**Kick-off: electric motor-pump unit for stationary pressure washers**

Installers of vehicle wash bays are asking us for an electric motor with its high-pressure water pump, delivered as one unit. Today they match motors and pumps themselves, and alignment faults come back as warranty claims.

**Output and duty**
- At least 13 L/min at 180 bar, from mains water at 2 bar or more.
- Spraying for up to an hour at a time, in ambient air up to 40 °C.
- 500 hours between seal changes. Seals and valves must be changeable with the motor still bolted down.
- Releasing the trigger must unload the pump and signal the customer's starter to stop.

**Fit**
- Three-phase 380 V, 50 Hz, on a 16 A circuit.
- Existing plinths suit IEC frame 112M: shaft height 112 mm, four 12 mm holes at 190 × 140 mm.
- Water inlet G1/2 female, outlet G3/8 male.
- No longer than 600 mm overall; the plinths stand between walls.
- No more than 50 kg, for a two-person lift.

**Surroundings and safety**
- Wet floor, spray and detergent mist: motor enclosure to IP55.
- A 12 mm test finger must not reach any fan.

**Business**
- 6,000 units a year.
- Factory cost of €450 or less, including bought parts.

We have our own machining, press work, winding, painting and assembly. Regular suppliers cover sand, gravity and pressure castings in iron and light alloys, forgings, extrusions, sintered parts, plastic and rubber mouldings, fabrications, heat treatment, plating and catalogue components.

Please come back with a layout, the main calculations and a list of what has to be tested.

---

## What 13 L/min at 180 bar demands

The water takes 13/60,000 m³/s × 18 MPa = 3.9 kW. A 4 kW motor leaves almost nothing for losses, so the next standard rating, 5.5 kW, is the smallest. It draws about 12 A (5,500 / (√3 × 380 × 0.83 × 0.85)).

I set the unloading pressure at 200 bar, the load for every part. Fatigue of the crankshaft, rods and head at that load isn't worked out yet and must be before release. The other load cases are the hour of spraying at 40 °C, the stop-start duty of the gun, and 500 hours of seal travel.

## Joining pump and motor within 600 mm

| Choice | Taken | Alternative | Why it loses |
|---|---|---|---|
| Drive | Pump shaft keyed into a hollow motor shaft, 520 mm overall | Coupling in a bell housing | A standard 60 mm shaft end facing the pump's 44 mm stub adds 104 mm: 624 mm |
| Speed | Four-pole, direct | Two-pole, direct | Twice the strokes in 500 h: about 83 million instead of 41 million |
| Plungers | Three at 120° | Two at 180° | Flow falls to zero twice a turn |
| Motor | 5.5 kW | 7.5 kW | About 16 A, the whole circuit |
| Pump direction | Horizontal, to one side | Downwards | It needs 166 mm below the shaft and has 112 mm |

Lying flat, the pump also lets seal leakage drain through holes under each bore, ahead of the oil seals.

A 62 mm register centres the pump in the motor's front shield, and four M8 screws hold it.

## Sizing the pump

Plungers of 18 mm with a 14.5 mm stroke sweep 3 × 254.5 × 14.5 = 11.07 cm³ a turn. At 1,380 rpm that is 15 L/min, or about 14 L/min at an assumed 94 % volumetric efficiency. Plungers of 16 mm would sweep only 12.1 L/min, below the target before any leakage.

- Force on one plunger: 20 MPa × 254.5 mm² = 5.09 kN.
- Mean torque: 20 MPa × 11.07 cm³ / 2π = 35.2 N·m.
- Small-end pressure: 5,090 / (12 × 13.6) = 31 MPa.

The crankshaft is one forging with three throws, so the rods have split big ends. A crosshead takes the rod's side force and leaves the water seals to seal. The running surface in the water is a ceramic sleeve on a screw, replaced from the head side without opening the crankcase.

Each valve is a flat plate on a 10 mm seat. Its 2.5 mm lift gives π × 10 × 2.5 = 78.5 mm², the same as the bore. The closing spring's preload of about 2 N equals 0.25 bar on that bore, which 2 bar mains overcomes. Seat, plate, spring and cage snap together and come out as one piece under a threaded cap.

## Getting heat out and keeping fingers out

The stator is a 142 mm stack with a 110 mm bore, shrunk into a finned frame. The radial air gap is 0.35 mm, so the rotor is ground after its cage is cast. Under a drawn steel cowl at the rear, a fan blows air along the fins.

The cowl has 140 square openings of 8.2 mm. Their rounded diagonal is about 10.9 mm, under the 12 mm finger.

Aluminium is chosen over iron for the frame because of the lift. Its barrel and fins are about 1.1 dm³, so iron would add 1.1 × (7.2 − 2.7) = 5 kg before feet and shields are counted.

## Materials and processes at 6,000 a year

| Pieces | Material | Process | What it asks of the shape |
|---|---|---|---|
| Frame, shields, crankcase, covers, rods and caps | Aluminium A380 | Die-cast, machined | Draft, cored holes, 0.5 mm stock on main joint faces |
| Rotor cage | Aluminium A380 | Die-cast through the stack | Closed slots, drafted end rings |
| Stator and rotor plates | M400-50A, 0.5 mm | Progressive die | Webs no narrower than the sheet |
| Motor shaft | C45 | Turned, slotted, ground | Run-out behind the keyway |
| Crankshaft | 42CrMo4 | Forged, turned, hardened, ground | Undercuts at shoulders |
| Plungers | Stainless 420 | Turned, hardened, ground | Lead-in chamfer |
| Pump head | Brass CW617N | Hot-forged, drilled, nickel-plated | Draft, straight passages |
| Guides, valve caps | Brass C360 | Turned | Grooves to O-ring sizes |
| Valve seats | Stainless 303 | Turned | All diameters on one axis |
| Valve plates | Stainless 420 | Stamped, hardened, ground | Plain disc |
| Valve cages | Acetal | Moulded | Draft, a snap that can flex |
| Fan | PP-GF30 | Moulded | Even walls, draft |
| Terminal box, lid | PA6-GF30 V0 | Moulded | Even walls, draft |
| Cowl | DC01, 1 mm | Drawn, pierced, painted | Large radii, one thickness |

The cost aim settles two materials. The head is plated brass instead of stainless steel, because brass forges and drills more easily. The cage uses the same alloy as the other castings, which saves a separate melt but costs slip and heat.

## What we buy

We buy bearings, seals, ceramic sleeves, relief valves (not in the model yet), fasteners, the terminal board, the cable gland and winding materials. The unloader is also bought, complete with its microswitch. It sends water back to the inlet when the gun shuts and signals the starter.

## Building it

1. Stack, cleat and wind the stator. Shrink the frame onto it and fit the locking screw.
2. Stack the rotor, cast its cage, press in the shaft and grind the outside. Fit the bearings and front shield.
3. Slide the rotor in. Add the rear shield, tie bolts, fan and cowl, then the terminals, box and lid.
4. Put plungers and rods into the crankcase, then the crankshaft, side cover and rod caps. Add oil seals, sleeves and rear cover.
5. Load the head with seals, guides and valves, and screw it on.
6. Slide the pump's keyed shaft into the motor, screw the pump up and add the unloader and, once they are designed in, the relief valves.

## Check against the brief

| Target | Verdict |
|---|---|
| 13 L/min at 180 bar | To be tested; about 14 L/min calculated |
| One hour at 40 °C | To be tested; this is the main risk, as the 150 °C protector may trip |
| 500 h between seal changes | To be tested |
| Service with the motor bolted down | Met: six caps free the valves, eight screws free the head and seals |
| Unload and signal on trigger release | To be tested with the bought unloader |
| 380 V, 16 A circuit | To be tested; about 12 A estimated |
| 112M mounting | Met: 112 mm, 190 × 140 mm, 12 mm holes |
| G1/2 female in, G3/8 male out | Met |
| 600 mm length | Met without the relief valves: 520.5 mm from cowl to side-cover screw heads; to be checked with them |
| 50 kg | To be weighed; estimated 42 kg |
| IP55 | To be tested |
| 12 mm finger | Met at the grille; the cowl's open rim still to be tried |
| €450 | Not costed: bought parts and our own work have to be priced; the brass head, single casting alloy and bought unloader serve it, the relief valves add to it |

Weak spots I accept, want tested or have to change:

- **Cage alloy.** A380 conducts worse than pure aluminium. I estimate 8 % slip, 1,380 rpm and a winding at the limit of class F, 155 °C. Its protector opens at 150 °C, so the cage must change unless a heat balance shows the winding cooler. If the heat run fails, the cage goes to 99.7 % aluminium. The starts an hour that the winding can take are also still to be calculated.
- **Torque margin at 200 bar.** The motor's 38 N·m at 1,380 rpm leaves 8 % over the water's 35.2 N·m for friction. Plunger pumps usually lose 10 to 15 %, which asks for 39 to 41 N·m: the unloader must be set lower or the motor made stronger. At 180 bar it leaves 20 %.
- **Short clearances in the head.** At the back of the stroke the sleeve's full diameter stands only 1.25 mm past the high-pressure seal. At the front its screw clears the chamber by 0.75 mm. The tolerances from crankshaft to head must be summed against both before drawings are released.
- **Rod bearings.** The aluminium small ends run directly on steel pins with splash oil, so wear needs an endurance run.
- **Four bearings in line.** Pump and motor shafts each have two, so the register and socket must be bored true.
- **Installation.** Unbolted, the unit tips under an estimated 140 N on the head. Before release, a label on the pump and the manual must tell installers to bolt the feet down before they fit hoses or put weight on the head. The model doesn't have this label yet. It doesn't prime from a tank.
- **Relief valves.** Only the unloader limits the pressure, and only the starter's stop limits heat in the bypass. Before release, a safety valve for 16.6 L/min, the pump's sweep at 1,500 rpm, and a thermal relief valve, neither of them in the model yet, must be factory-fitted on the spare ports within the 600 mm, and the loaded parts recalculated for the safety valve's setting above 200 bar.

design.py (build123d, millimetres) builds the pieces and their assembly, and ends with product, the parts list, where each made piece names the folder of its shop programs. Its other words: bodies: what moves as one, the first standing still; joins: how the copies of a body hold; joints: a tree, each at 0 in the pose drawn; holds_by: the pair that keeps a setting, or hand, or load; flexible: thin and springy; stops: copies that meet at the end of a range; loops: pins that close a linkage; springs: their two ends; cables: drawn only; order: each copy with the way it comes from, and how far; show: about six seconds of the product at work; in_place: wound, tied or threaded where it sits; yearly: how many are made in a year; spec: the ratings, loads, sizes and flows of such a product; aside: pushed off its place meanwhile. Part 1 of 3:

FILE: design.py
"""Pressure washer monoblock: a 5.5 kW hollow-shaft motor that carries a triplex plunger pump, 200 bar and 15 L/min."""
from functools import cache
from math import cos, radians, sin, sqrt, tan

from build123d import *


# Motor. Lengths run along the shaft from the grille; heights are from the shaft's axis.
HEIGHT = 112
COWL_R, COWL_LENGTH, COWL_T = 110, 91.5, 1
GRILLE_PITCH, GRILLE_HOLE, GRILLE_CORNER, CENTRE_HOLE = 10.7, 8.2, 0.8, 8
GRILLE_ROWS = (6, 8, 10, 12, 14, 14, 14, 14, 14, 14, 12, 10, 8, 6)
GRILLE_FIELD, COWL_SCREW_AT = (44.6, 159.4), 84
FAN_R, FAN_BLADES, FAN_BORE, FAN_FLAT = 92, 13, 24, 10.5
FAN_FROM, FAN_SHOULDER, FAN_BACK = 12, 46, 60
PINCH_AT, PINCH_WIDTH = (-23, 0, 19), 10
FRAME_FROM, FRAME_TO, BARREL_R = 92, 318, 92
FRAME_MID, FRAME_HALF = (FRAME_FROM + FRAME_TO) / 2, (FRAME_TO - FRAME_FROM) / 2
FIN_R, FIN_PITCH, FIN_T = 108, 13, 4.2
LANE_FINS, LANE_AT = (-3, -2), 95  # two fins on the left are lower, so that a socket reaches the unloader's inlet bolt
FOOT_IN, FOOT_OUT, FOOT_T, FOOT_HOLE = 48, 114, 14, 12
FOOT_HOLES = [(x, FRAME_MID + y) for x in (-95, 95) for y in (-70, 70)]  # IEC 112 M
TIE_R, TIE_EAR, TIE_RIB_AT, TIE_RIB_T = 99, 9, 6, 5
TIES = [(TIE_R * cos(radians(a)), TIE_R * sin(radians(a))) for a in range(45, 360, 90)]
GUARD_ANGLE = 8.5  # from a tie bolt to the guard ribs beside it
SPIGOT, SPIGOT_D, LEAD_IN = 4, 174.98, 0.8
STATOR_D, STATOR_BORE, AIR_GAP, ROTOR_BORE, ROTOR_GRIP = 175, 110, 0.35, 38, 0.08
STATOR_SLOTS, ROTOR_SLOTS, SLOT_BRIDGE, END_RING = 36, 28, 0.5, 16
SKEW = 360 / STATOR_SLOTS  # of the rotor's bars
RING_FLOOR, RING_GROOVE = 6, (38, 47.5)  # balancing weights are caulked into this groove as each rotor needs them
STATOR_SHRINK, STATOR_GRIP = 0.2, 0.1  # the frame is bored 0.2 under the plates and shrunk on hot; it is drawn stretched to 0.1
CLEATS, CLEAT_W, CLEAT_T, CLEAT_LIP, CLEAT_BEND, CLEAT_DEPTH = range(45, 360, 90), 6, 0.8, 6, 0.5, 3  # they clamp and key the stator's plates
NOTCH_W, NOTCH_DEPTH = 4.5, 2.5  # for the dog of the screw that keys the stator
STACK_FROM, STACK_TO = 150, 292
STACK_L = STACK_TO - STACK_FROM
PLATE_T = 0.5  # laminations of electrical steel, with the C5 insulating coat that the strip is sold with
PLATES = round(STACK_L / PLATE_T)
SHAFT_FROM, SHAFT_TO, SHAFT_D = 9, 346, 45
REAR_HUB, REAR_SEAL_AT, REAR_SEAL_D, WAVE_AT, WAVE_HIGH = 60, 62, 40, 70, 2.4
REAR_BEARING, REAR_BEARING_AT = (25, 52, 15), WAVE_AT + WAVE_HIGH  # 6205
FRONT_BEARING, FRONT_BEARING_AT = (40, 68, 15), 325  # 6008
SHIELD_GROOVE, SHAFT_GROOVE, CASE_GROOVE = 71, 37.5, 55  # for circlips to DIN 471 and 472
REAR_SEAT, FRONT_SEAT = (REAR_BEARING[0] + 0.01) / 2, (FRONT_BEARING[0] + 0.01) / 2  # k5
SOCKET_D, SOCKET_DEPTH, KEYWAY_DEPTH = 24, 46, 38  # takes a 24 mm pump shaft
KEY_W, KEY_H, KEY_L, KEY_AT, KEY_FLOOR = 8, 7, 32, -103, 8  # DIN 6885 A
FLANGE_AT, REGISTER_D, TELLTALE_W, TELLTALE_DEPTH = 350, 62, 6, 4.5
PUMP_SCREWS = [(x, z) for x in (-37.5, 37.5) for z in (-58, 58)]
STOCK = 0.5  # left on cast faces that are machined
CENTRE_DEPTH = 2.5  # of the centre holes

# Terminal box
BOX_W, BOX_H, BOX_WALL, BOX_FLOOR = 88, 33, 2.5, 3
BOX_AT, PEDESTAL_TOP = 180, 112
RIM_W, RIM_H, EAR_R, LID_H, LID_CROWN = 91, 5, 6, 4, 2.5
LID_SCREWS = [(x, y) for x in (-42.5, 42.5) for y in (-42.5, 42.5)]
BOX_SCREWS = [(x, y) for x in (-32, 32) for y in (-32, 32)]
GLAND_Z, GLAND_FACE = 16, 52
PANEL_W, PANEL_T = 74, 1
GASKET_T, GASKET_GAP = 1, 0.8
FOAM_T, LID_GAP, LID_STOP_D = 2, 1.3, 6.6  # four collars under the lid set the squeeze of its sponge gasket
BOARD_X, BOARD_Z, BOARD_H, STUD_PITCH = 5, 100, 12, 20
BOARD_SCREWS, EARTH_SCREW = [(BOARD_X + s * STUD_PITCH / 2, 0) for s in (-1, 1)], (-18, 32)
STRIP_AT, STRIP_PITCH, STRIP_H, STRIP_WIRE_Z = (-31.7, -6), 8, 6.4, 3.4
DOG_AT, DOG_Z = 30, 97
STUDS = [(i * STUD_PITCH, j * STUD_PITCH / 2) for j in (-1, 1) for i in (-1, 0, 1)]
LINK_W, LINK_T, LINK_HOLE, LUG_T, WASHER_T = 10, 1, 5.3, 1.6, 0.5
WINDOW_AT = 145

# Pump. X is up, Y runs along the crankshaft, Z from the crankshaft towards the head
THROW, PIN_D, PIN_W, WEB_D, BORE_PITCH = 7.25, 30, 20, 48, 36
FILLET_R, UNDERCUT, RUN_OUT = 1.5, 0.4, 1.5  # an undercut after DIN 509 E at each shoulder of a crankpin or journal
BORES = (-BORE_PITCH, 0, BORE_PITCH)
THROWS = [(THROW * cos(radians(a)), THROW * sin(radians(a)), y) for a, y in zip((0, 120, 240), BORES)]
MAIN_BEARING, MAIN_AT = (25, 52, 16.25), 55  # 30205
MAIN_BACK = MAIN_AT + MAIN_BEARING[2]
SHIM_T, END_FLOAT = 1, 0.05  # shims are chosen from 0.4 to 1.2, for bearings up to 0.2 over their width
CRANK_FROM, CRANK_STEP, CRANK_TO, WEB_END = -123, -81, 71, 51
ROD_L, ROD_W, ROD_EYE_W, ROD_SCREW, ROD_LUG, CAP_LUG, WRIST_D = 55, 19.6, 13.6, 20.5, 13, 10, 12
STEP_W, STEP_H, OIL_HOLE = 49, 2, 3.5  # a step in the joint centres the cap on its rod
EYE_D, FORK_HOLE = WRIST_D + 0.05, WRIST_D - 0.03  # the pin runs in the rod and is tight in the plunger
PLUNGER_D, PLUNGER_SHOULDER, CROSSHEAD_D, CROSSHEAD, FORK_W, FORK_DEPTH = 18, 39.5, 27, (-10, 16), 14, 11
PILOT_D, PILOT_END, PILOT_THREAD, SLINGER_D, SLINGER_T, SLEEVE_L, SLEEVE_WASHER = 10, 45, 9, 23, 0.5, 37, 1
SLEEVE_AT = PLUNGER_SHOULDER + SLINGER_T
CROSSHEAD_FLATS = 23  # let oil and air past, so that none is trapped against the oil seal
CASE_BACK, CASE_WALL_AT, CASE_H, CASE_W, CASE_WALL = -40, 44, 90, 125, 5
CASE_FLANGE, FLANGE_T, CASE_SIDE, REGISTER_H, FILLER_TOP = -79, 6.5, 78, 3, 48
PUMP_AT = FLANGE_AT - CASE_FLANGE
OIL_SEAL_AT, OIL_SEAL_D, OIL_SEAL_L, DRAIN_AT, DRAIN_D = 80, 28, 6, 93, 6
NOSE_BORE, NOSE_FROM, OIL_SEAL_LEAD_IN = 29, 88, 0.45  # the oil seals pass the drain holes untouched
SIDE_SCREWS = [(x, z) for x in (-25, 25) for z in (-25, 25)]
COVER_SCREWS = [(x, y) for x in (-42.5, 42.5) for y in (-61, 61)]
COVER_RIM, CORD_D, CORD_AT, CORD_GROOVE = 1.5, 2, 2, (2.7, 1.5)  # the cover's O-ring runs 2 outside the case's opening
COVER_T, COVER_BOSS, SIGHT_AT, OIL_DRAIN_AT = 5, 10, (0, 0), (-28, 32)
HEAD_AT, HEAD_FRONT, HEAD_END, HEAD_TOP = 100, 150, 72, 50
HEAD_SCREWS = [(x, BORE_PITCH * y) for x in (-14, 14) for y in (-1.5, -0.5, 0.5, 1.5)]
GUIDE_D, REAR_GUIDE_L, FRONT_GUIDE_L, PACKING_D, CHAMBER_D, CHAMBER_DEPTH = 33, 10, 5, 26, 20, 45
GUIDE_NOSE, BACKUP_T, PACKING_L, HEADER_T = 1, 1.5, 5, 2  # these four fill the packing's bore
GUIDES_DEPTH = REAR_GUIDE_L + FRONT_GUIDE_L + 0.05  # the head seats on the crankcase, not on the guides
PACKING_DEPTH = GUIDES_DEPTH + GUIDE_NOSE + BACKUP_T + PACKING_L + HEADER_T
BACKUP_AT = HEAD_AT + REAR_GUIDE_L + FRONT_GUIDE_L + GUIDE_NOSE
VALVE_AT, INLET_FACE, OUTLET_GALLERY, INLET_GALLERY = 133, 156, (29, 133), (-33, 114)
VALVE_D, VALVE_H, SEAT_FLANGE, SEAT_H, DISC_D, DISC_T, LIFT, CAGE_ROOF = 20, 20, 5, 8, 13.2, 1.3, 2.5, 17.5
BARB_R, BARB_AT, HOOK_AT, CAGE_RING = 7.15, 6.5, 6.7, 1.4  # two flats in the cage's ring snap under the seat's barb
PIP_D, PIP_H, PIP_GAP = 1, 0.35, 0.2  # the cap crushes four pips on the cage down to the gap, and so clamps the valve
CAP_THREAD, CAP_L, CAP_SEAL_D, CAP_HEX, CAP_COLLAR, CAP_H = 24, 13, 25, 22, 3, 10
CAP_LEAD_IN = (0.5, 30)  # width and angle of the chamfer that takes the cap's O-ring in
DISC_STOP = SEAT_H + DISC_T + LIFT
SPRING_D, SPRING_WIRE, SPRING_FREE, SPRING_FITTED = 8, 0.6, 12, CAGE_ROOF - SEAT_H - DISC_T
G14, G38, G12 = (13.157, 1.337), (16.662, 1.337), (20.955, 1.814)  # ISO 228 pipe threads
OUTLET_WASHER, INLET_WASHER = (17.3, 23.8, 2), (21.5, 28.6, 2.5)  # bonded seals G3/8 and G1/2
UNLOADER_GRIP, KNOB_AT, KNOB_THREAD = 28, 62, (16, 1.5)  # the grip is an eye and its two washers

PITCH = {2.5: 0.45, 4: 0.7, 5: 0.8, 6: 1, 8: 1.25}
UP = (Align.CENTER, Align.CENTER, Align.MIN)
DOWN = (Align.CENTER, Align.CENTER, Align.MAX)
TO_X, TO_Y, FLIP = Rot(0, 90, 0), Rot(-90, 0, 0), Rot(180, 0, 0)


def outline(*points):
    """A face through (x, y) or (x, y, corner radius) points."""
    with BuildSketch() as sketch:
        Polygon(*[p[:2] for p in points], align=None)
        for p in points:
            if len(p) > 2:
                fillet(sketch.vertices().sort_by_distance((*p[:2], 0))[0], p[2])
    return sketch.sketch


def turned(*points):
    """A solid about Z through (radius, z) or (radius, z, corner radius) points."""
    with BuildPart() as part:
        with BuildSketch(Plane.XZ):
            add(outline(*points))
        revolve(axis=Axis.Z)
    return part.part


def ring(bore, outside, z0, z1):
    return turned((bore / 2, z0), (outside / 2, z0), (outside / 2, z1), (bore / 2, z1))


def peg(d, z0, z1, draft):
    """A boss or core pin, d across at z0, that narrows towards z1."""
    return turned((0, z0), (d / 2, z0), (d / 2 - abs(z1 - z0) * tan(radians(draft)), z1), (0, z1))


def mouth(d, width=LEAD_IN, angle=45):
    """The chamfer at the mouth of a bore that runs down from z = 0."""
    deep = (width + 1) / tan(radians(angle))
    return turned((0, 0), (d / 2 + width, 0), (d / 2 - 1, -deep), (0, -deep))


def drilled(d, depth):
    """A hole from z = 0 downwards, with the drill's point."""
    return turned((0, 1), (d / 2, 1), (d / 2, -depth), (0, -depth - 0.3 * d))


def centre_hole(z):
    """For the lathe's tailstock, in an end face at z."""
    return turned((0, z), (CENTRE_DEPTH * tan(radians(30)), z), (0, z - CENTRE_DEPTH))


def tap_drill(d, pitch):
    return round(round((d - pitch) / 0.05) * 0.05, 2) if d < 14 else (d - pitch) // 0.25 * 0.25


def tapped(d, depth, pitch=None):
    """A thread from z = 0 downwards, drilled three pitches deeper."""
    pitch = pitch or PITCH[d]
    r, floor = tap_drill(d, pitch) / 2, depth + 3 * pitch
    return turned((0, 1), (d / 2, 1), (d / 2, -depth), (r, -depth), (r, -floor), (0, -floor - 0.6 * r))


# ---------------------------------------------------------------- motor
COWL_LINE = [(0, -2.5), (19, -2.5, 2.5), (21.5, 0, 1.5), (80.5, 0, 1.5), (83, -2.5, 2.5), (87, -2.5, 4), (COWL_R, 22, 45), (COWL_R, COWL_LENGTH)]
GRILLE = [(GRILLE_PITCH * (i - 6.5), GRILLE_PITCH * (j - (n - 1) / 2)) for i, n in enumerate(GRILLE_ROWS) for j in range(n)]
GRILLE = [(x, y) for x, y in GRILLE if max(abs(x), abs(y)) > 2 * GRILLE_PITCH]
COWL_SCREWS = [Rot(0, 0, a) * Pos(COWL_R, 0, COWL_SCREW_AT) * TO_X for a in range(30, 360, 120)]


def cowl_form(inset, length):
    """The drawn shape, solid: the outside at inset 0, the inside at one thickness."""
    line = COWL_LINE[1:-1] + [(COWL_R, length + inset)]
    with BuildPart() as form:
        with BuildSketch(Plane.XZ):
            add(outline(*line, *[(-p[0], *p[1:]) for p in line[::-1]]))
            if inset:
                offset(amount=-inset)
            split(bisect_by=Plane.YZ)
        revolve(axis=Axis.Z)
    return form.part


def grille_holes():
    with BuildSketch() as holes:
        with Locations(*GRILLE):
            RectangleRounded(GRILLE_HOLE, GRILLE_HOLE, GRILLE_CORNER)
    return holes.sketch.rotate(Axis.Z, 45)


def make_cowl():
    with BuildPart() as shell:
        add(cowl_form(0, COWL_LENGTH))
        add([cowl_form(COWL_T, COWL_LENGTH + 1), ring(0, CENTRE_HOLE, -5, 5), ring(*GRILLE_FIELD, -5, 5)], mode=Mode.SUBTRACT)
        with Locations(*COWL_SCREWS):
            Cylinder(2.25, 6, mode=Mode.SUBTRACT)
    with BuildPart() as grille:
        with BuildSketch():
            Circle(GRILLE_FIELD[1] / 2)
            Circle(GRILLE_FIELD[0] / 2, mode=Mode.SUBTRACT)
            add(grille_holes(), mode=Mode.SUBTRACT)
        extrude(amount=COWL_T)
    return shell.part.fuse(grille.part, glue=True)


def fan_hollow():
    """The room under the fan's dished disc."""
    return turned((0, FAN_SHOULDER), (16, FAN_SHOULDER), (74, FAN_BACK), (0, FAN_BACK))


def fan_bore(stock=0, draft=0):
    """The bore with its flat; as moulded, it has stock and draft."""
    with BuildPart() as bore:
        with BuildSketch(Plane.XY.offset(FAN_SHOULDER)):
            Circle(FAN_BORE / 2 - stock)
            split(bisect_by=Plane.YZ.offset(FAN_FLAT - stock), keep=Keep.BOTTOM)
        extrude(amount=FAN_FROM - FAN_SHOULDER, taper=draft)
    return bore.part


def fan_core():
    return fan_hollow() + fan_bore(0.15, 0.6)


@cache
def fan_moulding():
    with BuildPart() as fan:
        with BuildSketch(Plane.XY.offset(FAN_BACK)):
            with PolarLocations(53, FAN_BLADES):
                Rectangle(80, 2.4)
        extrude(amount=-36, taper=0.6)
        add(turned((0, 44), (24, 44), (60, 28), (FAN_R - 3, 28), (FAN_R, FAN_BACK), (0, FAN_BACK)), mode=Mode.INTERSECT)
        add(turned((0, FAN_FROM), (14.7, FAN_FROM), (15.1, FAN_SHOULDER - 2.7, 1), (76, FAN_BACK - 2), (76.1, FAN_BACK), (0, FAN_BACK)))
        with BuildSketch(Plane.XY.offset(FAN_BACK - 8)):  # lugs of the pinch clamp
            with Locations((PINCH_AT[0] + 2, 0)):
                Rectangle(18, PINCH_WIDTH + 0.6)
        extrude(amount=FAN_FROM - FAN_BACK + 8, taper=0.55)
        with BuildSketch(Plane.XY.offset(FAN_FROM)):
            with Locations((PINCH_AT[0] + 2, 0)):
                Rectangle(24, 4.2)
        extrude(amount=FAN_BACK - FAN_FROM, taper=0.6, mode=Mode.SUBTRACT)
        add(fan_core(), mode=Mode.SUBTRACT)
    return fan.part


def make_fan():
    with BuildPart() as fan:
        add(fan_moulding())
        add(fan_bore(), mode=Mode.SUBTRACT)
        with Locations(Pos(PINCH_AT) * TO_Y):
            Cylinder(2.75, PINCH_WIDTH + 2, mode=Mode.SUBTRACT)
    return fan.part


def frame_core():
    """The cast bore, drafted from both ends."""
    end = STATOR_D / 2 - 0.4
    return TO_Y * turned((0, FRAME_FROM - STOCK), (end, FRAME_FROM - STOCK), (end - 1.8, FRAME_MID), (end, FRAME_TO + STOCK), (0, FRAME_TO + STOCK))


def frame_barrel():
    end = BARREL_R - (FRAME_HALF + STOCK) * tan(radians(0.5))
    return TO_Y * turned((0, FRAME_FROM - STOCK), (end, FRAME_FROM - STOCK), (BARREL_R, FRAME_MID), (end, FRAME_TO + STOCK), (0, FRAME_TO + STOCK))


@cache
def pedestal_room():
    """The pocket for the terminal board, and the window for the leads."""
    top = PEDESTAL_TOP + STOCK
    with BuildPart() as room:
        with BuildSketch(Plane.XY.offset(top)):
            with Locations((0, BOX_AT)):
                RectangleRounded(BOX_W - 7, BOX_W - 7, 3)
        extrude(amount=-40, taper=1.6)
        add(frame_barrel(), mode=Mode.SUBTRACT)
        with Locations(*[(x, BOX_AT + y) for x, y in BOX_SCREWS]):
            add(peg(9.4, 80, top + 1, 1.1), mode=Mode.SUBTRACT)
        with Locations(*[(x, BOX_AT + y) for x, y in (*BOARD_SCREWS, EARTH_SCREW, STRIP_AT)]):
            add(peg(10, 80, BOARD_Z, 3), mode=Mode.SUBTRACT)
        with Locations((0, BOX_AT + DOG_AT)):
            add(peg(13.8, 80, DOG_Z, 3), mode=Mode.SUBTRACT)
            add(peg(4.6, DOG_Z, DOG_Z - 9, 3))
        with BuildSketch(Plane.XY.offset(BARREL_R + 1)):
            with Locations((0, WINDOW_AT)):
                SlotOverall(48, 8)
        extrude(amount=-16, taper=3)
        add(frame_core(), mode=Mode.SUBTRACT)
    return room.part


@cache
def foot_pockets():
    with BuildPart() as pockets:
        with BuildSketch(Plane.XY.offset(-HEIGHT - STOCK)) as plan:
            with Locations(*[(s * (FOOT_IN + FOOT_OUT) / 2, FRAME_MID) for s in (-1, 1)]):
                Rectangle(FOOT_OUT - FOOT_IN - 9, 2 * FRAME_HALF - 7)
            with Locations(*FOOT_HOLES):
                Circle(10, mode=Mode.SUBTRACT)
                Rectangle(100, 4, mode=Mode.SUBTRACT)
            fillet(plan.vertices(), 2)
        extrude(amount=FOOT_T - 3, taper=3)
        with Locations(*FOOT_HOLES):
            add(peg(FOOT_HOLE - 0.2, -HEIGHT - STOCK, FOOT_T - HEIGHT - 2.5, 2.5))
    return pockets.part


@cache
def frame_casting():
    with BuildSketch() as finned:
        Circle(BARREL_R)
        for k in range(-4, 5):
            across = k * FIN_PITCH
            length = 2 * sqrt(FIN_R**2 - (abs(across) + 1) ** 2)
            low = 4 if abs(k) < 4 else 0  # the fins in line with the box are lower
            with Locations((across, -low / 2)):
                SlotOverall(length - low, FIN_T, rotation=90)
            if k > -4:
                cut = (length / 2 - LANE_AT) * (k in LANE_FINS)
                with Locations((cut / 2, across)):
                    SlotOverall(length - cut, FIN_T)
        with PolarLocations(TIE_R - 4, len(TIES), 45):  # a rib each side of a tie bolt backs the shields' ears
            with GridLocations(0, 2 * TIE_RIB_AT, 1, 2):
                SlotOverall(20, TIE_RIB_T)
        fillet([v for v in finned.vertices() if abs(Vector(v).length - BARREL_R) < 0.01], 1.5)
    sole, top = -HEIGHT - 3, FOOT_T - HEIGHT + 1
    foot = outline((FOOT_IN, sole), (FOOT_OUT, sole), (FOOT_OUT, top, 2.5), (82.5, top, 2), (82.5, -70, 6), (68, -55.5), (64.3, -59.7), (77.5, -72.9, 2),
                   (77.5, top, 2), (55, top, 2), (55, -70), (FOOT_IN + 1, -70), (FOOT_IN + 1, top - 2), (FOOT_IN, top - 3))
    with BuildPart() as frame:
        for section in (finned.sketch, foot, foot.mirror(Plane.YZ)):
            with BuildSketch(Plane.XZ.offset(-FRAME_MID)):
                add(section)
            extrude(amount=FRAME_HALF + STOCK, both=True, taper=0.5)
        split(bisect_by=Plane.XY.offset(-HEIGHT - STOCK))
        with BuildSketch(Plane.XY.offset(70)):  # pedestal
            side = [(BOX_W / 2 - 0.2, BOX_AT - BOX_W / 2, 6), (BOX_W / 2 + 0.5, FRAME_MID), (BOX_W / 2 + 0.3, BOX_AT + BOX_W / 2, 6)]
            add(outline(*side, *[(-p[0], *p[1:]) for p in side[::-1]]))
        extrude(amount=PEDESTAL_TOP + STOCK - 70)
        add([frame_core(), pedestal_room(), foot_pockets()], mode=Mode.SUBTRACT)
    return frame.part

def make_frame():
    with BuildPart() as frame:
        add(frame_casting())
        with Locations((0, FRAME_MID, (PEDESTAL_TOP - HEIGHT) / 2)):  # ends, soles and pedestal are faced
            Box(3 * FOOT_OUT, 2 * FRAME_HALF, PEDESTAL_TOP + HEIGHT, mode=Mode.INTERSECT)
        with Locations(TO_Y):
            add([ring(0, STATOR_D, STACK_FROM, FRAME_TO), ring(0, STATOR_D, FRAME_FROM, FRAME_FROM + SPIGOT + 1)], mode=Mode.SUBTRACT)
            with Locations(Pos(0, 0, FRAME_TO), Pos(0, 0, FRAME_FROM) * FLIP):
                add(mouth(STATOR_D), mode=Mode.SUBTRACT)
        with Locations(*[(x, y, -HEIGHT) for x, y in FOOT_HOLES]):
            Cylinder(FOOT_HOLE / 2, FOOT_T + 2, align=UP, mode=Mode.SUBTRACT)
        with Locations(*[(x, BOX_AT + y, PEDESTAL_TOP) for x, y in BOX_SCREWS]):
            add(tapped(4, 10), mode=Mode.SUBTRACT)
        with Locations(*[(x, BOX_AT + y, BOARD_Z) for x, y in (*BOARD_SCREWS, EARTH_SCREW)]):
            add(tapped(4, 7.5), mode=Mode.SUBTRACT)
        with Locations((STRIP_AT[0], BOX_AT + STRIP_AT[1], BOARD_Z)):
            add(tapped(2.5, 7), mode=Mode.SUBTRACT)
        with Locations((0, BOX_AT + DOG_AT, DOG_Z)):
            Cylinder(3, 12, align=DOWN, mode=Mode.SUBTRACT)
    return frame.part


def shield_ears(z, length, core):
    """Cored ears for the tie bolts, drafted away from the joint face at z."""
    with BuildPart() as ears:
        with BuildSketch(Plane.XY.offset(z)):
            with PolarLocations(TIE_R - 3, 4, 45):
                RectangleRounded(20, 15, 4)
        extrude(amount=length, taper=2)
        with Locations(*TIES):
            add(peg(core, z + length, z, 3), mode=Mode.SUBTRACT)
    return ears.part


def rear_shield_room():
    joint = FRAME_FROM + SPIGOT + STOCK
    return turned((0, REAR_HUB), (16.4, REAR_HUB), (16.6, REAR_SEAL_AT + STOCK), (19.3, REAR_SEAL_AT + STOCK), (19.7, WAVE_AT + STOCK), (24.9, WAVE_AT + STOCK), (25.7, 88), (30, 88),
                  (30.8, 70.2, 1.5), (84.2, 79.6, 3), (84.8, joint), (0, joint))


@cache
def rear_shield_casting():
    face, joint = FRAME_FROM + STOCK, FRAME_FROM + SPIGOT + STOCK
    with BuildPart() as shield:
        add(turned((0, REAR_HUB), (24.5, REAR_HUB), (24.8, 65.5, 1), (30, 66.5), (88, 76.5, 6), (89.5, face), (88, face), (87.85, joint), (0, joint)))
        add(shield_ears(face, -TIE_EAR - STOCK, 4.7))
        with BuildSketch(Plane.XY.offset(face)):  # lugs for the cowl
            with PolarLocations(COWL_R - 13, len(COWL_SCREWS), 30):
                RectangleRounded(23.9, 9.5, 1.5)
        extrude(amount=-14, taper=1.5)
        with BuildSketch(Plane.XY.offset(face)):  # ribs that keep fingers from the fan
            for side in (-1, 1):
                with PolarLocations(TIE_R - 3, len(TIES), 45 + side * GUARD_ANGLE):
                    SlotOverall(22, 3.4)
        extrude(amount=-TIE_EAR, taper=1.6)
        add(rear_shield_room(), mode=Mode.SUBTRACT)
    return shield.part


def make_rear_shield():
    with BuildPart() as shield:
        add(rear_shield_casting())
        add([ring(SPIGOT_D, 240, FRAME_FROM, 100), ring(150, 240, FRAME_FROM + SPIGOT, 100)], mode=Mode.SUBTRACT)
        add([ring(0, REAR_SEAL_D, REAR_SEAL_AT, WAVE_AT), Pos(0, 0, WAVE_AT) * mouth(REAR_SEAL_D), ring(0, REAR_BEARING[1], WAVE_AT, 90)], mode=Mode.SUBTRACT)
        with Locations(*[(x, y, FRAME_FROM) for x, y in TIES]):
            Cylinder(3, TIE_EAR, align=DOWN, mode=Mode.SUBTRACT)
        with Locations(*[at * Pos(0, 0, -COWL_T) for at in COWL_SCREWS]):
            add(tapped(4, 10), mode=Mode.SUBTRACT)
    return shield.part


FRONT_BEARING_END = FRONT_BEARING_AT + FRONT_BEARING[2]
FRONT_HUB = FRONT_BEARING_AT - 7


def front_shield_room():
    joint, face = FRAME_TO - SPIGOT - STOCK, FLANGE_AT + STOCK
    with BuildPart() as room:
        add(turned((0, face), (30.2, face), (30.7, FRONT_BEARING_END + STOCK), (32.8, FRONT_BEARING_END + STOCK), (33.7, FRONT_HUB), (38.5, FRONT_HUB),
                   (39.5, FLANGE_AT - 8, 1.5), (76, FLANGE_AT - 8, 6), (84.3, FRAME_TO + 8, 6), (84.8, joint), (0, joint)))
        with Locations(*PUMP_SCREWS):
            add(peg(17, FLANGE_AT - 5, FLANGE_AT - 23.5, 2.5), mode=Mode.SUBTRACT)
        with BuildSketch(Plane.XY.offset(FLANGE_AT - 6)):  # ribs
            with PolarLocations(60, 6, 30):
                Rectangle(46, 4)
        extrude(amount=-14, taper=2.5, mode=Mode.SUBTRACT)
    return room.part


@cache
def front_shield_casting():
    face, joint, front = FRAME_TO - STOCK, FRAME_TO - SPIGOT - STOCK, FLANGE_AT + STOCK
    with BuildPart() as shield:
        add(turned((0, front), (38, front), (38.4, FLANGE_AT - 4, 1.5), (79, FLANGE_AT - 4, 9), (88.4, FRAME_TO + 8, 8), (89.5, face), (88, face), (87.85, joint), (0, joint)))
        add(shield_ears(face, TIE_EAR + STOCK, 6.2))
        with Locations(*PUMP_SCREWS):
            add(peg(17, FLANGE_AT - 6, front, 3))
        add(front_shield_room(), mode=Mode.SUBTRACT)
        with Locations(*PUMP_SCREWS):
            add(peg(6.2, front, FLANGE_AT - 19, 2.3), mode=Mode.SUBTRACT)
        with BuildSketch(Plane.XY.offset(front)):  # a slot at the bottom lets out oil that weeps from the pump
            with Locations((0, 36)):
                SlotOverall(22, TELLTALE_W, rotation=90)
        extrude(amount=-TELLTALE_DEPTH - STOCK, taper=5, mode=Mode.SUBTRACT)
    return shield.part


def make_front_shield():
    with BuildPart() as shield:
        add(front_shield_casting())
        add([ring(SPIGOT_D, 240, 310, FRAME_TO), ring(150, 240, 310, FRAME_TO - SPIGOT), ring(0, 240, FLANGE_AT, 360)], mode=Mode.SUBTRACT)
        add([ring(0, FRONT_BEARING[1], FRONT_HUB, FRONT_BEARING_END), ring(0, REGISTER_D, FRONT_HUB, FLANGE_AT)], mode=Mode.SUBTRACT)
        add(ring(0, SHIELD_GROOVE, FRONT_BEARING_AT - 2.65, FRONT_BEARING_AT), mode=Mode.SUBTRACT)
        with Locations(*[(x, y, FRAME_TO) for x, y in TIES]):
            Cylinder(3.3, TIE_EAR, align=UP, mode=Mode.SUBTRACT)
        with Locations(*[(x, y, FLANGE_AT) for x, y in PUMP_SCREWS]):
            add(tapped(8, 16), mode=Mode.SUBTRACT)
    return shield.part


def stator_slots(gap=0):
    """Pear-shaped slots that open to the bore; less gap, the coil sides in them."""
    bore = STATOR_BORE / 2
    half = [(bore + 3, 2.6 - gap), (bore + 17, 3.8 - gap), (bore + 19, 2 - gap)]
    half = half if gap else [(bore - 2, 1.5), (bore + 2, 1.5), *half]
    with BuildSketch() as slots:
        with PolarLocations(0, STATOR_SLOTS):
            add(outline(*[(r - gap, -w) for r, w in half], *[(r - gap, w) for r, w in half[::-1]]))
    return slots.sketch


def stator_notches():
    with BuildSketch() as notches:
        with Locations((0, -STATOR_D / 2)):
            Rectangle(NOTCH_W, 2 * NOTCH_DEPTH)
        with PolarLocations(STATOR_D / 2, len(CLEATS), CLEATS[0]):
            Rectangle(2 * CLEAT_DEPTH, CLEAT_W + 0.1)
    return notches.sketch


def make_stator_plate():
    with BuildPart() as plate:
        with BuildSketch():
            Circle((STATOR_D + STATOR_GRIP) / 2)
            Circle(STATOR_BORE / 2, mode=Mode.SUBTRACT)
            add([stator_slots(), stator_notches()], mode=Mode.SUBTRACT)
        extrude(amount=PLATE_T)
    return plate.part


CLEAT_SPAN = STACK_L - 0.2  # its lips spring over the stack and pinch it


def make_cleat():
    inner, outer, bend = CLEAT_SPAN / 2, CLEAT_SPAN / 2 + CLEAT_T, CLEAT_BEND + CLEAT_T
    with BuildPart() as cleat:
        with BuildSketch(Plane.YZ):
            add(outline((-outer, CLEAT_LIP), (-outer, 0, bend), (outer, 0, bend), (outer, CLEAT_LIP),
                        (inner, CLEAT_LIP), (inner, CLEAT_T, CLEAT_BEND), (-inner, CLEAT_T, CLEAT_BEND), (-inner, CLEAT_LIP)))
        extrude(amount=CLEAT_W / 2, both=True)
    return cleat.part


def make_winding():
    with BuildPart() as winding:
        with BuildSketch(Plane.XY.offset(STACK_FROM - 6)):
            add(stator_slots(0.02))
        extrude(amount=STACK_L + 12)
        for z, way in ((STACK_FROM, -1), (STACK_TO, 1)):
            add(turned((57, z + 4 * way, 0.8), (79, z + 4 * way, 4), (79, z + 30 * way, 9), (57, z + 30 * way, 9)))
    return winding.part


ROTOR_R = STATOR_BORE / 2 - AIR_GAP


def rotor_slots():
    """Closed slots under a thin bridge."""
    half = [(ROTOR_R - 22, 1), (ROTOR_R - 2.7, 3), (ROTOR_R - SLOT_BRIDGE, 0.6)]
    with BuildSketch() as slots:
        with PolarLocations(0, ROTOR_SLOTS):
            add(outline(*[(r, -w) for r, w in half], *half[::-1]))
    return slots.sketch


def skewed(sketch):
    """A section drawn through the rotor's stack with its skew."""
    return [Solid.extrude_linear_with_rotation(face, (0, 0, 0), (0, 0, STACK_L), SKEW) for face in sketch.faces()]


def make_rotor_plate():
    with BuildPart() as plate:
        with BuildSketch():
            Circle(ROTOR_R)
            Circle(ROTOR_BORE / 2, mode=Mode.SUBTRACT)
            add(rotor_slots(), mode=Mode.SUBTRACT)
        extrude(amount=PLATE_T)
    return plate.part


def make_cage():
    with BuildPart() as cage:
        add(skewed(rotor_slots()))
        for z, way in ((0, -1), (STACK_L, 1)):
            end, floor, (inner, outer) = z + way * END_RING, z + way * RING_FLOOR, RING_GROOVE
            add(turned((31, z), (ROTOR_R - 0.3, z), (ROTOR_R - 0.8, end, 1), (outer + 0.6, end, 1), (outer, floor, 1), (inner, floor, 1), (inner - 0.6, end, 1), (31.8, end, 1)))
    return cage.part


REAR_SHOULDER = REAR_BEARING_AT + REAR_BEARING[2]
SHAFT_LINE = [(FAN_BORE / 2 - 1, SHAFT_FROM), (FAN_BORE / 2 - 0.02, SHAFT_FROM + 1), (FAN_BORE / 2 - 0.02, FAN_SHOULDER), (12.2, FAN_SHOULDER), (REAR_SEAT, FAN_SHOULDER + 1),
              (REAR_SEAT, REAR_SHOULDER), (15.5, REAR_SHOULDER), (15.5, STACK_FROM - 12), ((ROTOR_BORE + ROTOR_GRIP) / 2, STACK_FROM - 2), ((ROTOR_BORE + ROTOR_GRIP) / 2, STACK_TO),
              (SHAFT_D / 2, STACK_TO), (SHAFT_D / 2, FRONT_BEARING_AT), (FRONT_SEAT, FRONT_BEARING_AT), (FRONT_SEAT, SHAFT_TO - 1), (19, SHAFT_TO)]


def make_shaft():
    with BuildPart() as shaft:
        add(turned((0, SHAFT_FROM), *SHAFT_LINE, (0, SHAFT_TO)))
        add(ring(SHAFT_GROOVE, 42, FRONT_BEARING_END, FRONT_BEARING_END + 1.85), mode=Mode.SUBTRACT)
        floor = SHAFT_TO - SOCKET_DEPTH
        add([ring(0, SOCKET_D, floor, SHAFT_TO), ring(0, 32, floor + 2, SHAFT_TO - KEYWAY_DEPTH)], mode=Mode.SUBTRACT)  # socket, and chip room for its keyway
        with Locations((0, 0, SHAFT_TO)):
            Box(KEY_FLOOR + KEY_H + 0.3, KEY_W, KEYWAY_DEPTH, align=(Align.MIN, Align.CENTER, Align.MAX), mode=Mode.SUBTRACT)
        with Locations((FAN_FLAT - 0.02, 0, FAN_SHOULDER)):
            Box(5, FAN_BORE, FAN_SHOULDER, align=(Align.MIN, Align.CENTER, Align.MAX), mode=Mode.SUBTRACT)
    return shaft.part


# ---------------------------------------------------------------- terminal box
def rim_outline():
    with BuildSketch() as rim:
        Rectangle(RIM_W, RIM_W - 8)
        Rectangle(RIM_W - 8, RIM_W)
        with Locations(*LID_SCREWS):
            Circle(EAR_R)
    return rim.sketch


def floor_opening():
    with BuildSketch() as opening:
        RectangleRounded(BOX_W - 10, 52, 2)
        RectangleRounded(52, BOX_W - 10, 2)
    return opening.sketch


def box_room():
    with BuildPart() as room:
        with BuildSketch(Plane.XY.offset(BOX_H)):
            RectangleRounded(BOX_W - 2 * BOX_WALL + 0.6, BOX_W - 2 * BOX_WALL + 0.6, 12)
        extrude(amount=BOX_FLOOR - BOX_H, taper=0.7)
        extrude(floor_opening(), BOX_FLOOR)
        with Locations(*BOX_SCREWS):
            Cylinder(2.25, BOX_FLOOR, align=UP)
        with Locations(*LID_SCREWS):
            add(peg(5, BOX_H, BOX_H - 14, 0.6))
    return room.part


GLAND_SEAT = Pos(-GLAND_FACE, 0, GLAND_Z) * Rot(0, -90, 0)
GLAND_DEPTH = GLAND_FACE - BOX_W / 2 + BOX_WALL + 0.3


@cache
def box_moulding():
    with BuildPart() as box:
        with BuildSketch(Plane.XY.offset(BOX_H)):
            RectangleRounded(BOX_W + 0.6, BOX_W + 0.6, 6)
        extrude(amount=-BOX_H, taper=0.7)
        with BuildSketch(Plane.XY.offset(BOX_H - RIM_H)):  # a raised panel on the front and the back
            Rectangle(PANEL_W, BOX_W + 2 * PANEL_T + 0.5)
        extrude(amount=RIM_H - BOX_H, taper=0.7)
        with BuildSketch(Plane.XY.offset(BOX_H)):
            add(rim_outline())
        extrude(amount=-RIM_H, taper=1)
        with Locations(*LID_SCREWS):
            add(turned((0, BOX_H - 1), (EAR_R - 0.8, BOX_H - 1), (EAR_R - 1.1, BOX_H - 13), (1, BOX_H - 19), (0, BOX_H - 19)))
        with Locations(GLAND_SEAT):
            add(peg(27.5, 1 - GLAND_DEPTH, 0, 4))
        add(box_room(), mode=Mode.SUBTRACT)
        with Locations(GLAND_SEAT):
            add(peg(18.2, 0, -GLAND_DEPTH, 1), mode=Mode.SUBTRACT)
    return box.part


def make_box():
    with BuildPart() as box:
        add(box_moulding())
        with Locations(GLAND_SEAT):
            Cylinder(10, GLAND_DEPTH, align=DOWN, mode=Mode.SUBTRACT)  # M20 x 1.5
    return box.part


def lid_room():
    with BuildPart() as room:
        with BuildSketch():
            RectangleRounded(BOX_W - 11, BOX_W - 11, 5)
        extrude(amount=LID_H + LID_CROWN - BOX_WALL, taper=20)
    return room.part


def make_lid():
    with BuildPart() as lid:
        extrude(rim_outline(), LID_H, taper=2)
        with BuildSketch(Plane.XY.offset(LID_H)):
            RectangleRounded(BOX_W - 8, BOX_W - 8, 7)
        extrude(amount=LID_CROWN, taper=20)
        fillet(lid.edges().group_by(Axis.Z)[-1], 1.5)
        add(lid_room(), mode=Mode.SUBTRACT)
        with Locations(*LID_SCREWS):
            add(peg(LID_STOP_D, 0, -LID_GAP, 2))
        with Locations(*[(x, y, LID_H) for x, y in LID_SCREWS]):
            CounterSinkHole(2.25, 4.5, counter_sink_angle=90)
    return lid.part


def make_box_gasket():
    with BuildPart() as gasket:
        with BuildSketch():
            RectangleRounded(BOX_W - 0.4, BOX_W - 0.4, 6)
            add(floor_opening(), mode=Mode.SUBTRACT)
            with Locations(*BOX_SCREWS):
                Circle(2.25, mode=Mode.SUBTRACT)
        extrude(amount=GASKET_T)
    return gasket.part


def make_lid_gasket():
    """Closed-cell EPDM sponge; it runs inside the lid's collars, which hold it in place."""
    with BuildPart() as gasket:
        with BuildSketch():
            RectangleRounded(RIM_W, RIM_W, 18.5)
            RectangleRounded(BOX_W - 6, BOX_W - 6, 14, mode=Mode.SUBTRACT)
        extrude(amount=FOAM_T)
    return gasket.part


def make_link():
    with BuildPart() as link:
        with BuildSketch():
            SlotCenterToCenter(STUD_PITCH, LINK_W, rotation=90)
            with GridLocations(0, STUD_PITCH, 1, 2):
                Circle(LINK_HOLE / 2, mode=Mode.SUBTRACT)
        extrude(amount=LINK_T)
    return link.part


# ---------------------------------------------------------------- pump
CASE_REAR = CASE_BACK - STOCK
SIDE_BORE = MAIN_BEARING[1]


def case_opening():
    with BuildSketch() as opening:
        Rectangle(CASE_H - 2 * CASE_WALL + 1, CASE_W - 2 * CASE_WALL + 1)
        with Locations(*COVER_SCREWS):
            Circle(8, mode=Mode.SUBTRACT)
        fillet(opening.vertices(), 3)
    return opening.sketch


def case_outline(rim=0):
    high, wide = CASE_H + 2 * rim, CASE_W + 2 * rim
    with BuildSketch() as rear:
        Rectangle(high, wide)
        with Locations(*COVER_SCREWS):
            Circle(6.5)
        fillet([v for v in rear.vertices() if abs(v.X) < high / 2 + 0.01 and abs(v.Y) < wide / 2 + 0.01], 2)
    return rear.sketch


@cache
def case_chamber():
    with BuildPart() as chamber:
        with BuildSketch(Plane.XY.offset(CASE_REAR)):
            add(case_opening())
        extrude(amount=CASE_WALL_AT - CASE_REAR, taper=1.1)
        with Locations(*[(s * x, t * y) for x, y in ((10, BORE_PITCH / 2), (13, 52)) for s in (-1, 1) for t in (-1, 1)]):  # cores that lighten the nose
            add(peg(8.5, CASE_WALL_AT, HEAD_AT - 25.5, 1.8))
        with BuildSketch(Plane.XY.offset(CASE_WALL_AT)):
            with GridLocations(0, BORE_PITCH, 1, 2):
                Rectangle(20, 5.4)
        extrude(amount=22, taper=2)
    return chamber.part


def case_side_core(way):
    """The cast hole for a main bearing; on the cover's side, also those for its screws."""
    face = CASE_SIDE + STOCK if way > 0 else REGISTER_H - CASE_FLANGE + STOCK
    with BuildPart() as core:
        add(peg(SIDE_BORE - 0.6, way * face, way * (CASE_W / 2 - 8), 1.8))
        if way > 0:
            with Locations(*SIDE_SCREWS):
                add(peg(4.6, face, CASE_SIDE - 15, 2.5))
    return TO_Y * core.part


def corner_cores():
    """Hollow the columns of the cover screws from the front."""
    return [Pos(x, y) * peg(5.6, 0, -21, 2.2) for x, y in COVER_SCREWS]


@cache
def case_casting():
    front = HEAD_AT + STOCK
    with BuildPart() as case:
        with BuildSketch():
            add(case_outline())
        extrude(amount=CASE_REAR, taper=0.8)
        with BuildSketch() as fluted:
            Rectangle(CASE_H, CASE_W)
            with GridLocations(CASE_H, CASE_W, 2, 2):
                Circle(6, mode=Mode.SUBTRACT)
            fillet(fluted.vertices(), 1)
        extrude(amount=CASE_WALL_AT + CASE_WALL, taper=0.8)
        for length in (CASE_REAR + 4, CASE_WALL_AT + 2):  # cooling ribs
            with BuildSketch():
                with Locations(*[(0, y) for y in (-44, -32, -20, 20, 32, 44)]):
                    SlotOverall(CASE_H + 9, 3.6)
            extrude(amount=length, taper=0.8)
        with BuildSketch(Plane.XY.offset(CASE_WALL_AT)) as nose:
            with Locations(*[(0, y) for y in BORES]):
                Circle(19)
            with Locations(*HEAD_SCREWS):
                Circle(7.5)
            Rectangle(24, 3 * BORE_PITCH + 4)
            fillet([v for v in nose.vertices() if 10 < abs(v.X) < 20 and abs(v.Y) < 52], 1.5)
        extrude(amount=front - CASE_WALL_AT, taper=0.7)
        with Locations(TO_X):
            add(peg(26, CASE_H / 2 - 3, FILLER_TOP + STOCK, 3))
        with Locations(TO_Y):  # neck, and the register that centres the pump
            add(ring(0, 63, CASE_FLANGE + 2, 4 - CASE_W / 2))
            add(peg(REGISTER_D + 1.4, CASE_FLANGE, CASE_FLANGE - REGISTER_H - STOCK, 3))
        for length in (-47, 47):  # flange
            with BuildSketch():
                with Locations((0, CASE_FLANGE + 3.25)):
                    Rectangle(136, 8.5)
            extrude(amount=length, taper=0.8)
        with Locations(*[Pos(x, CASE_FLANGE + 3, z) * TO_Y for x, z in ((0, -85), (0, 85))]):
            Cylinder(50, 12, mode=Mode.SUBTRACT)
        with Locations(TO_Y):  # boss for the side cover
            add(peg(64, CASE_W / 2 - 3, CASE_SIDE + STOCK, 1.5))
            with Locations(*SIDE_SCREWS):
                add(peg(13, CASE_W / 2 - 3, CASE_SIDE + STOCK, 1.5))
        add([case_chamber(), case_side_core(1), case_side_core(-1)], mode=Mode.SUBTRACT)
        with Locations(*[(0, y) for y in BORES]):
            add(peg(OIL_SEAL_D - 0.55, front, CASE_WALL_AT, 1.45), mode=Mode.SUBTRACT)
        with Locations(*HEAD_SCREWS):
            add(peg(6.2, front, HEAD_AT - 21, 2.2), mode=Mode.SUBTRACT)
        with GridLocations(10, BORE_PITCH, 2, 2):
            add(peg(4.6, front, HEAD_AT - 17, 2.3), mode=Mode.SUBTRACT)
        with Locations(*COVER_SCREWS):
            add(peg(4.6, CASE_REAR, CASE_BACK + 15, 2.5), mode=Mode.SUBTRACT)
        add(corner_cores(), mode=Mode.SUBTRACT)
    return case.part

def make_crankcase():
    with BuildPart() as case:
        add(case_casting())
        with Locations((0, (CASE_SIDE + CASE_FLANGE - REGISTER_H) / 2, HEAD_AT)):  # four faces are milled
            Box(200, CASE_SIDE - CASE_FLANGE + REGISTER_H, 200, align=DOWN, mode=Mode.INTERSECT)
        with Locations((0, 0, CASE_BACK)):
            Box(200, CASE_W + 12, 1, align=DOWN, mode=Mode.SUBTRACT)
        with Locations(TO_Y):
            add([ring(0, SIDE_BORE, -90, 90), ring(REGISTER_D - 0.04, 200, -90, CASE_FLANGE)], mode=Mode.SUBTRACT)
            add([ring(0, CASE_GROOVE, -MAIN_BACK - 2, 0.15 - MAIN_BACK), Pos(0, 0, CASE_SIDE) * mouth(SIDE_BORE)], mode=Mode.SUBTRACT)
            add(Pos(0, 0, CASE_FLANGE - REGISTER_H) * FLIP * mouth(SIDE_BORE), mode=Mode.SUBTRACT)
            with Locations(*[(z, x) for x, z in PUMP_SCREWS]):
                add([ring(0, 9, CASE_FLANGE, CASE_FLANGE + 8), ring(0, 16, CASE_FLANGE + FLANGE_T, CASE_FLANGE + 9)], mode=Mode.SUBTRACT)
            with Locations(*[(x, z, CASE_SIDE) for x, z in SIDE_SCREWS]):
                add(tapped(6, 13), mode=Mode.SUBTRACT)
        with Locations(*[(0, y) for y in BORES]):
            add([ring(0, CROSSHEAD_D, CASE_WALL_AT, OIL_SEAL_AT), ring(0, OIL_SEAL_D, OIL_SEAL_AT, NOSE_FROM), ring(0, NOSE_BORE, NOSE_FROM, HEAD_AT)], mode=Mode.SUBTRACT)
            add(Pos(0, 0, NOSE_FROM) * mouth(OIL_SEAL_D, OIL_SEAL_LEAD_IN), mode=Mode.SUBTRACT)
        with Locations(*[Pos(0, y, DRAIN_AT) * TO_X for y in BORES]):
            Cylinder(DRAIN_D / 2, 25, align=DOWN, mode=Mode.SUBTRACT)
        with Locations(*[(x, y, HEAD_AT) for x, y in HEAD_SCREWS]):
            add(tapped(8, 17.5), mode=Mode.SUBTRACT)
        with Locations(*[Pos(x, y, CASE_BACK) * FLIP for x, y in COVER_SCREWS]):
            add(tapped(6, 13), mode=Mode.SUBTRACT)
        with Locations(TO_X):
            add([ring(0, G38[0], CASE_H / 2 - 8, FILLER_TOP), ring(0, 28, FILLER_TOP, FILLER_TOP + 1)], mode=Mode.SUBTRACT)
    return case.part


def cord_line(outward=0):
    """What lies inside the middle of the cover's O-ring, or inside a line beside it."""
    with BuildSketch() as line:
        add(case_opening())
        offset(amount=CORD_AT + outward)
    return line.sketch


def cord_groove():
    width, depth = CORD_GROOVE
    with BuildPart() as groove:
        with BuildSketch(Plane.XY.offset(-STOCK)):
            add(cord_line(width / 2))
            add(cord_line(-width / 2), mode=Mode.SUBTRACT)
        extrude(amount=depth + STOCK)
    return groove.part


@cache
def rear_cover_casting():
    with BuildPart() as cover:
        with BuildSketch(Plane.XY.offset(-STOCK)):
            add(case_outline(COVER_RIM))
        extrude(amount=COVER_T + STOCK, taper=2.5)
        add(cord_groove(), mode=Mode.SUBTRACT)
        with BuildSketch(Plane.XY.offset(COVER_T - 1)):  # ribs that keep the long edges down on the O-ring
            with GridLocations(CASE_H - 5, 0, 2, 1):
                SlotOverall(104, 4, rotation=90)
        extrude(amount=7, taper=4)
        with BuildSketch(Plane.XY.offset(COVER_T - 1)):
            with Locations(*[(0, y) for y in (-46, -34, -22, 46)]):
                SlotOverall(66, 3.6)
        extrude(amount=5, taper=4)
        for at, (d, _) in ((SIGHT_AT, G12), (OIL_DRAIN_AT, G14)):
            with Locations(at):
                add(peg(d + 8, COVER_T - 1, COVER_BOSS, 3))
                add(peg(d - 2.5, COVER_BOSS, -STOCK, 3), mode=Mode.SUBTRACT)
    return cover.part


def make_rear_cover():
    with BuildPart() as cover:
        add(rear_cover_casting())
        split(bisect_by=Plane.XY)
        for at, (d, _) in ((SIGHT_AT, G12), (OIL_DRAIN_AT, G14)):
            with Locations(at):
                Hole(d / 2)
        with Locations(*COVER_SCREWS):
            Hole(3.3)
    return cover.part


SIDE_SPIGOT, SIDE_T, SIDE_GROOVE = CASE_SIDE - MAIN_BACK - SHIM_T - END_FLOAT, 5, (48.8, 1.5, 4.15)


def side_cover_hollow():
    return peg(44, -SIDE_SPIGOT - STOCK, 1, 5)


@cache
def side_cover_casting():
    with BuildPart() as cover:
        with BuildSketch(Plane.XY.offset(-STOCK)) as plate:
            Circle(32)
            with Locations(*SIDE_SCREWS):
                Circle(6.5)
            fillet([v for v in plate.vertices() if abs(Vector(v).length - 32) < 0.05], 3)
        extrude(amount=SIDE_T + STOCK, taper=2.5)
        add(peg(SIDE_BORE + 1.4, 0, -SIDE_SPIGOT - STOCK, 2))
        add(side_cover_hollow(), mode=Mode.SUBTRACT)
    return cover.part


def make_side_cover():
    d, low, high = SIDE_GROOVE
    with BuildPart() as cover:
        add(side_cover_casting())
        split(bisect_by=Plane.XY.offset(-SIDE_SPIGOT))
        add([ring(SIDE_BORE - 0.06, 100, -10, 0), ring(d, 60, -high, -low)], mode=Mode.SUBTRACT)
        with Locations(*SIDE_SCREWS):
            Hole(3.3)
    return cover.part


def running_face(r, start, end, shoulders):
    """What is cut away round a crankpin or journal of radius r; at each shoulder a fillet is sunk below the ground face."""
    rise = r + FILLET_R - UNDERCUT
    low, high = start + FILLET_R * (start in shoulders), end - FILLET_R * (end in shoulders)
    with BuildPart() as room:
        with BuildSketch(Plane.XZ):
            Polygon((r, low), (WEB_D, low), (WEB_D, high), (r, high), align=None)
            Polygon((rise, start), (WEB_D, start), (WEB_D, end), (rise, end), align=None)
            for z in shoulders:
                middle, way = (low, 1) if z == start else (high, -1)
                SlotCenterPoint((rise + UNDERCUT / 2, middle + way * RUN_OUT / 2), (rise, middle), 2 * FILLET_R)
        revolve(axis=Axis.Z)
    return room.part


STUB_R, MAIN_R, PIN_R = SOCKET_D / 2 - 0.015, (MAIN_BEARING[0] + 0.02) / 2, (PIN_D - 0.05) / 2  # the journals are m5
CRANK_LINES = ([(STUB_R - 1, CRANK_FROM), (STUB_R, CRANK_FROM + 1), (STUB_R, CRANK_STEP - 1.5), (MAIN_R, CRANK_STEP)], [(MAIN_R - 1, CRANK_TO), (MAIN_R, CRANK_TO - 1)])
COLLAR = [(16, MAIN_AT), (16, WEB_END + FILLET_R), (16 + FILLET_R, WEB_END), (WEB_D / 2, WEB_END)]  # between a journal and its web
JOURNALS = [(CRANK_STEP, -MAIN_AT), (MAIN_AT, CRANK_TO - 1)]


def make_crankshaft():
    with BuildPart() as crank:
        add(turned((0, CRANK_FROM), *CRANK_LINES[0], (16, CRANK_STEP), *[(r, -z) for r, z in COLLAR], *COLLAR[::-1], (16, CRANK_TO - 1), *CRANK_LINES[1][::-1], (0, CRANK_TO)))
        add([running_face(MAIN_R, *span, (-MAIN_AT if span[0] < 0 else MAIN_AT,)) for span in JOURNALS], mode=Mode.SUBTRACT)
        for x, y, z in THROWS:
            span = (z - PIN_W / 2, z + PIN_W / 2)
            with Locations((x, y)):
                add([running_face(PIN_R, *span, span), centre_hole(CRANK_TO)], mode=Mode.SUBTRACT)
        with BuildSketch(Plane.YZ.offset(KEY_FLOOR)):
            with Locations((0, KEY_AT)):
                SlotOverall(KEY_L, KEY_W, rotation=90)
        extrude(amount=KEY_H, mode=Mode.SUBTRACT)
    return crank.part


def big_end_casting(lug):
    """Half of the big end, towards +X, with its two screw lugs."""
    with BuildPart() as half:
        with BuildSketch():
            Circle(PIN_D / 2 + 5)
            Circle(PIN_D / 2 - 0.8, mode=Mode.SUBTRACT)
            split(bisect_by=Plane.YZ.offset(-0.8))
        extrude(amount=ROD_W / 2, both=True, taper=2.6)
        with Locations(Pos(0, 0, ROD_W / 2), FLIP * Pos(0, 0, ROD_W / 2)):
            add(mouth(PIN_D), mode=Mode.SUBTRACT)  # clears the crankpin's fillets
        with BuildSketch():
            with Locations(*[((lug - 0.1) / 2, s * ROD_SCREW) for s in (-1, 1)]):
                RectangleRounded(lug + 1.3, 10, 1)
        extrude(amount=4.8, both=True, taper=2.6)
    return half.part


@cache
def rod_casting():
    with BuildPart() as rod:
        add(big_end_casting(ROD_LUG))
        shank = outline((PIN_D / 2 + 1, -7.5), (ROD_L - 7, -6), (ROD_L - 7, 6), (PIN_D / 2 + 1, 7.5))
        extrude(shank, 5, both=True, taper=3)
        for s in (-1, 1):  # the flutes of the I section
            with BuildSketch(Plane.XY.offset(5 * s)):
                with Locations((ROD_L / 2 + 5, 0)):
                    SlotOverall(22, 6.5)
            extrude(amount=-3 * s, taper=8, mode=Mode.SUBTRACT)
        with Locations((ROD_L, 0)):
            add([peg(20, 0, s * ROD_EYE_W / 2, 2.6) for s in (-1, 1)])
            add([peg(WRIST_D - 0.6, s * ROD_EYE_W / 2, 0, 4) for s in (-1, 1)], mode=Mode.SUBTRACT)
    return rod.part


def make_rod():
    with BuildPart() as rod:
        add(rod_casting())
        split(bisect_by=Plane.YZ)
        with GridLocations(0, STEP_W - 0.02 + 10, 1, 2):  # rebates for the cap's ears
            Box(2 * STEP_H + 0.6, 10, ROD_W, mode=Mode.SUBTRACT)
        Hole(PIN_D / 2)
        with Locations((ROD_L, 0)):
            Hole(EYE_D / 2)
        with Locations(Pos(ROD_L, 0) * TO_Y):
            Hole(OIL_HOLE / 2)
        with Locations(*[Pos(0, s * ROD_SCREW) * TO_X for s in (-1, 1)]):
            Cylinder(2.5, ROD_LUG + 1, align=UP, mode=Mode.SUBTRACT)
    return rod.part
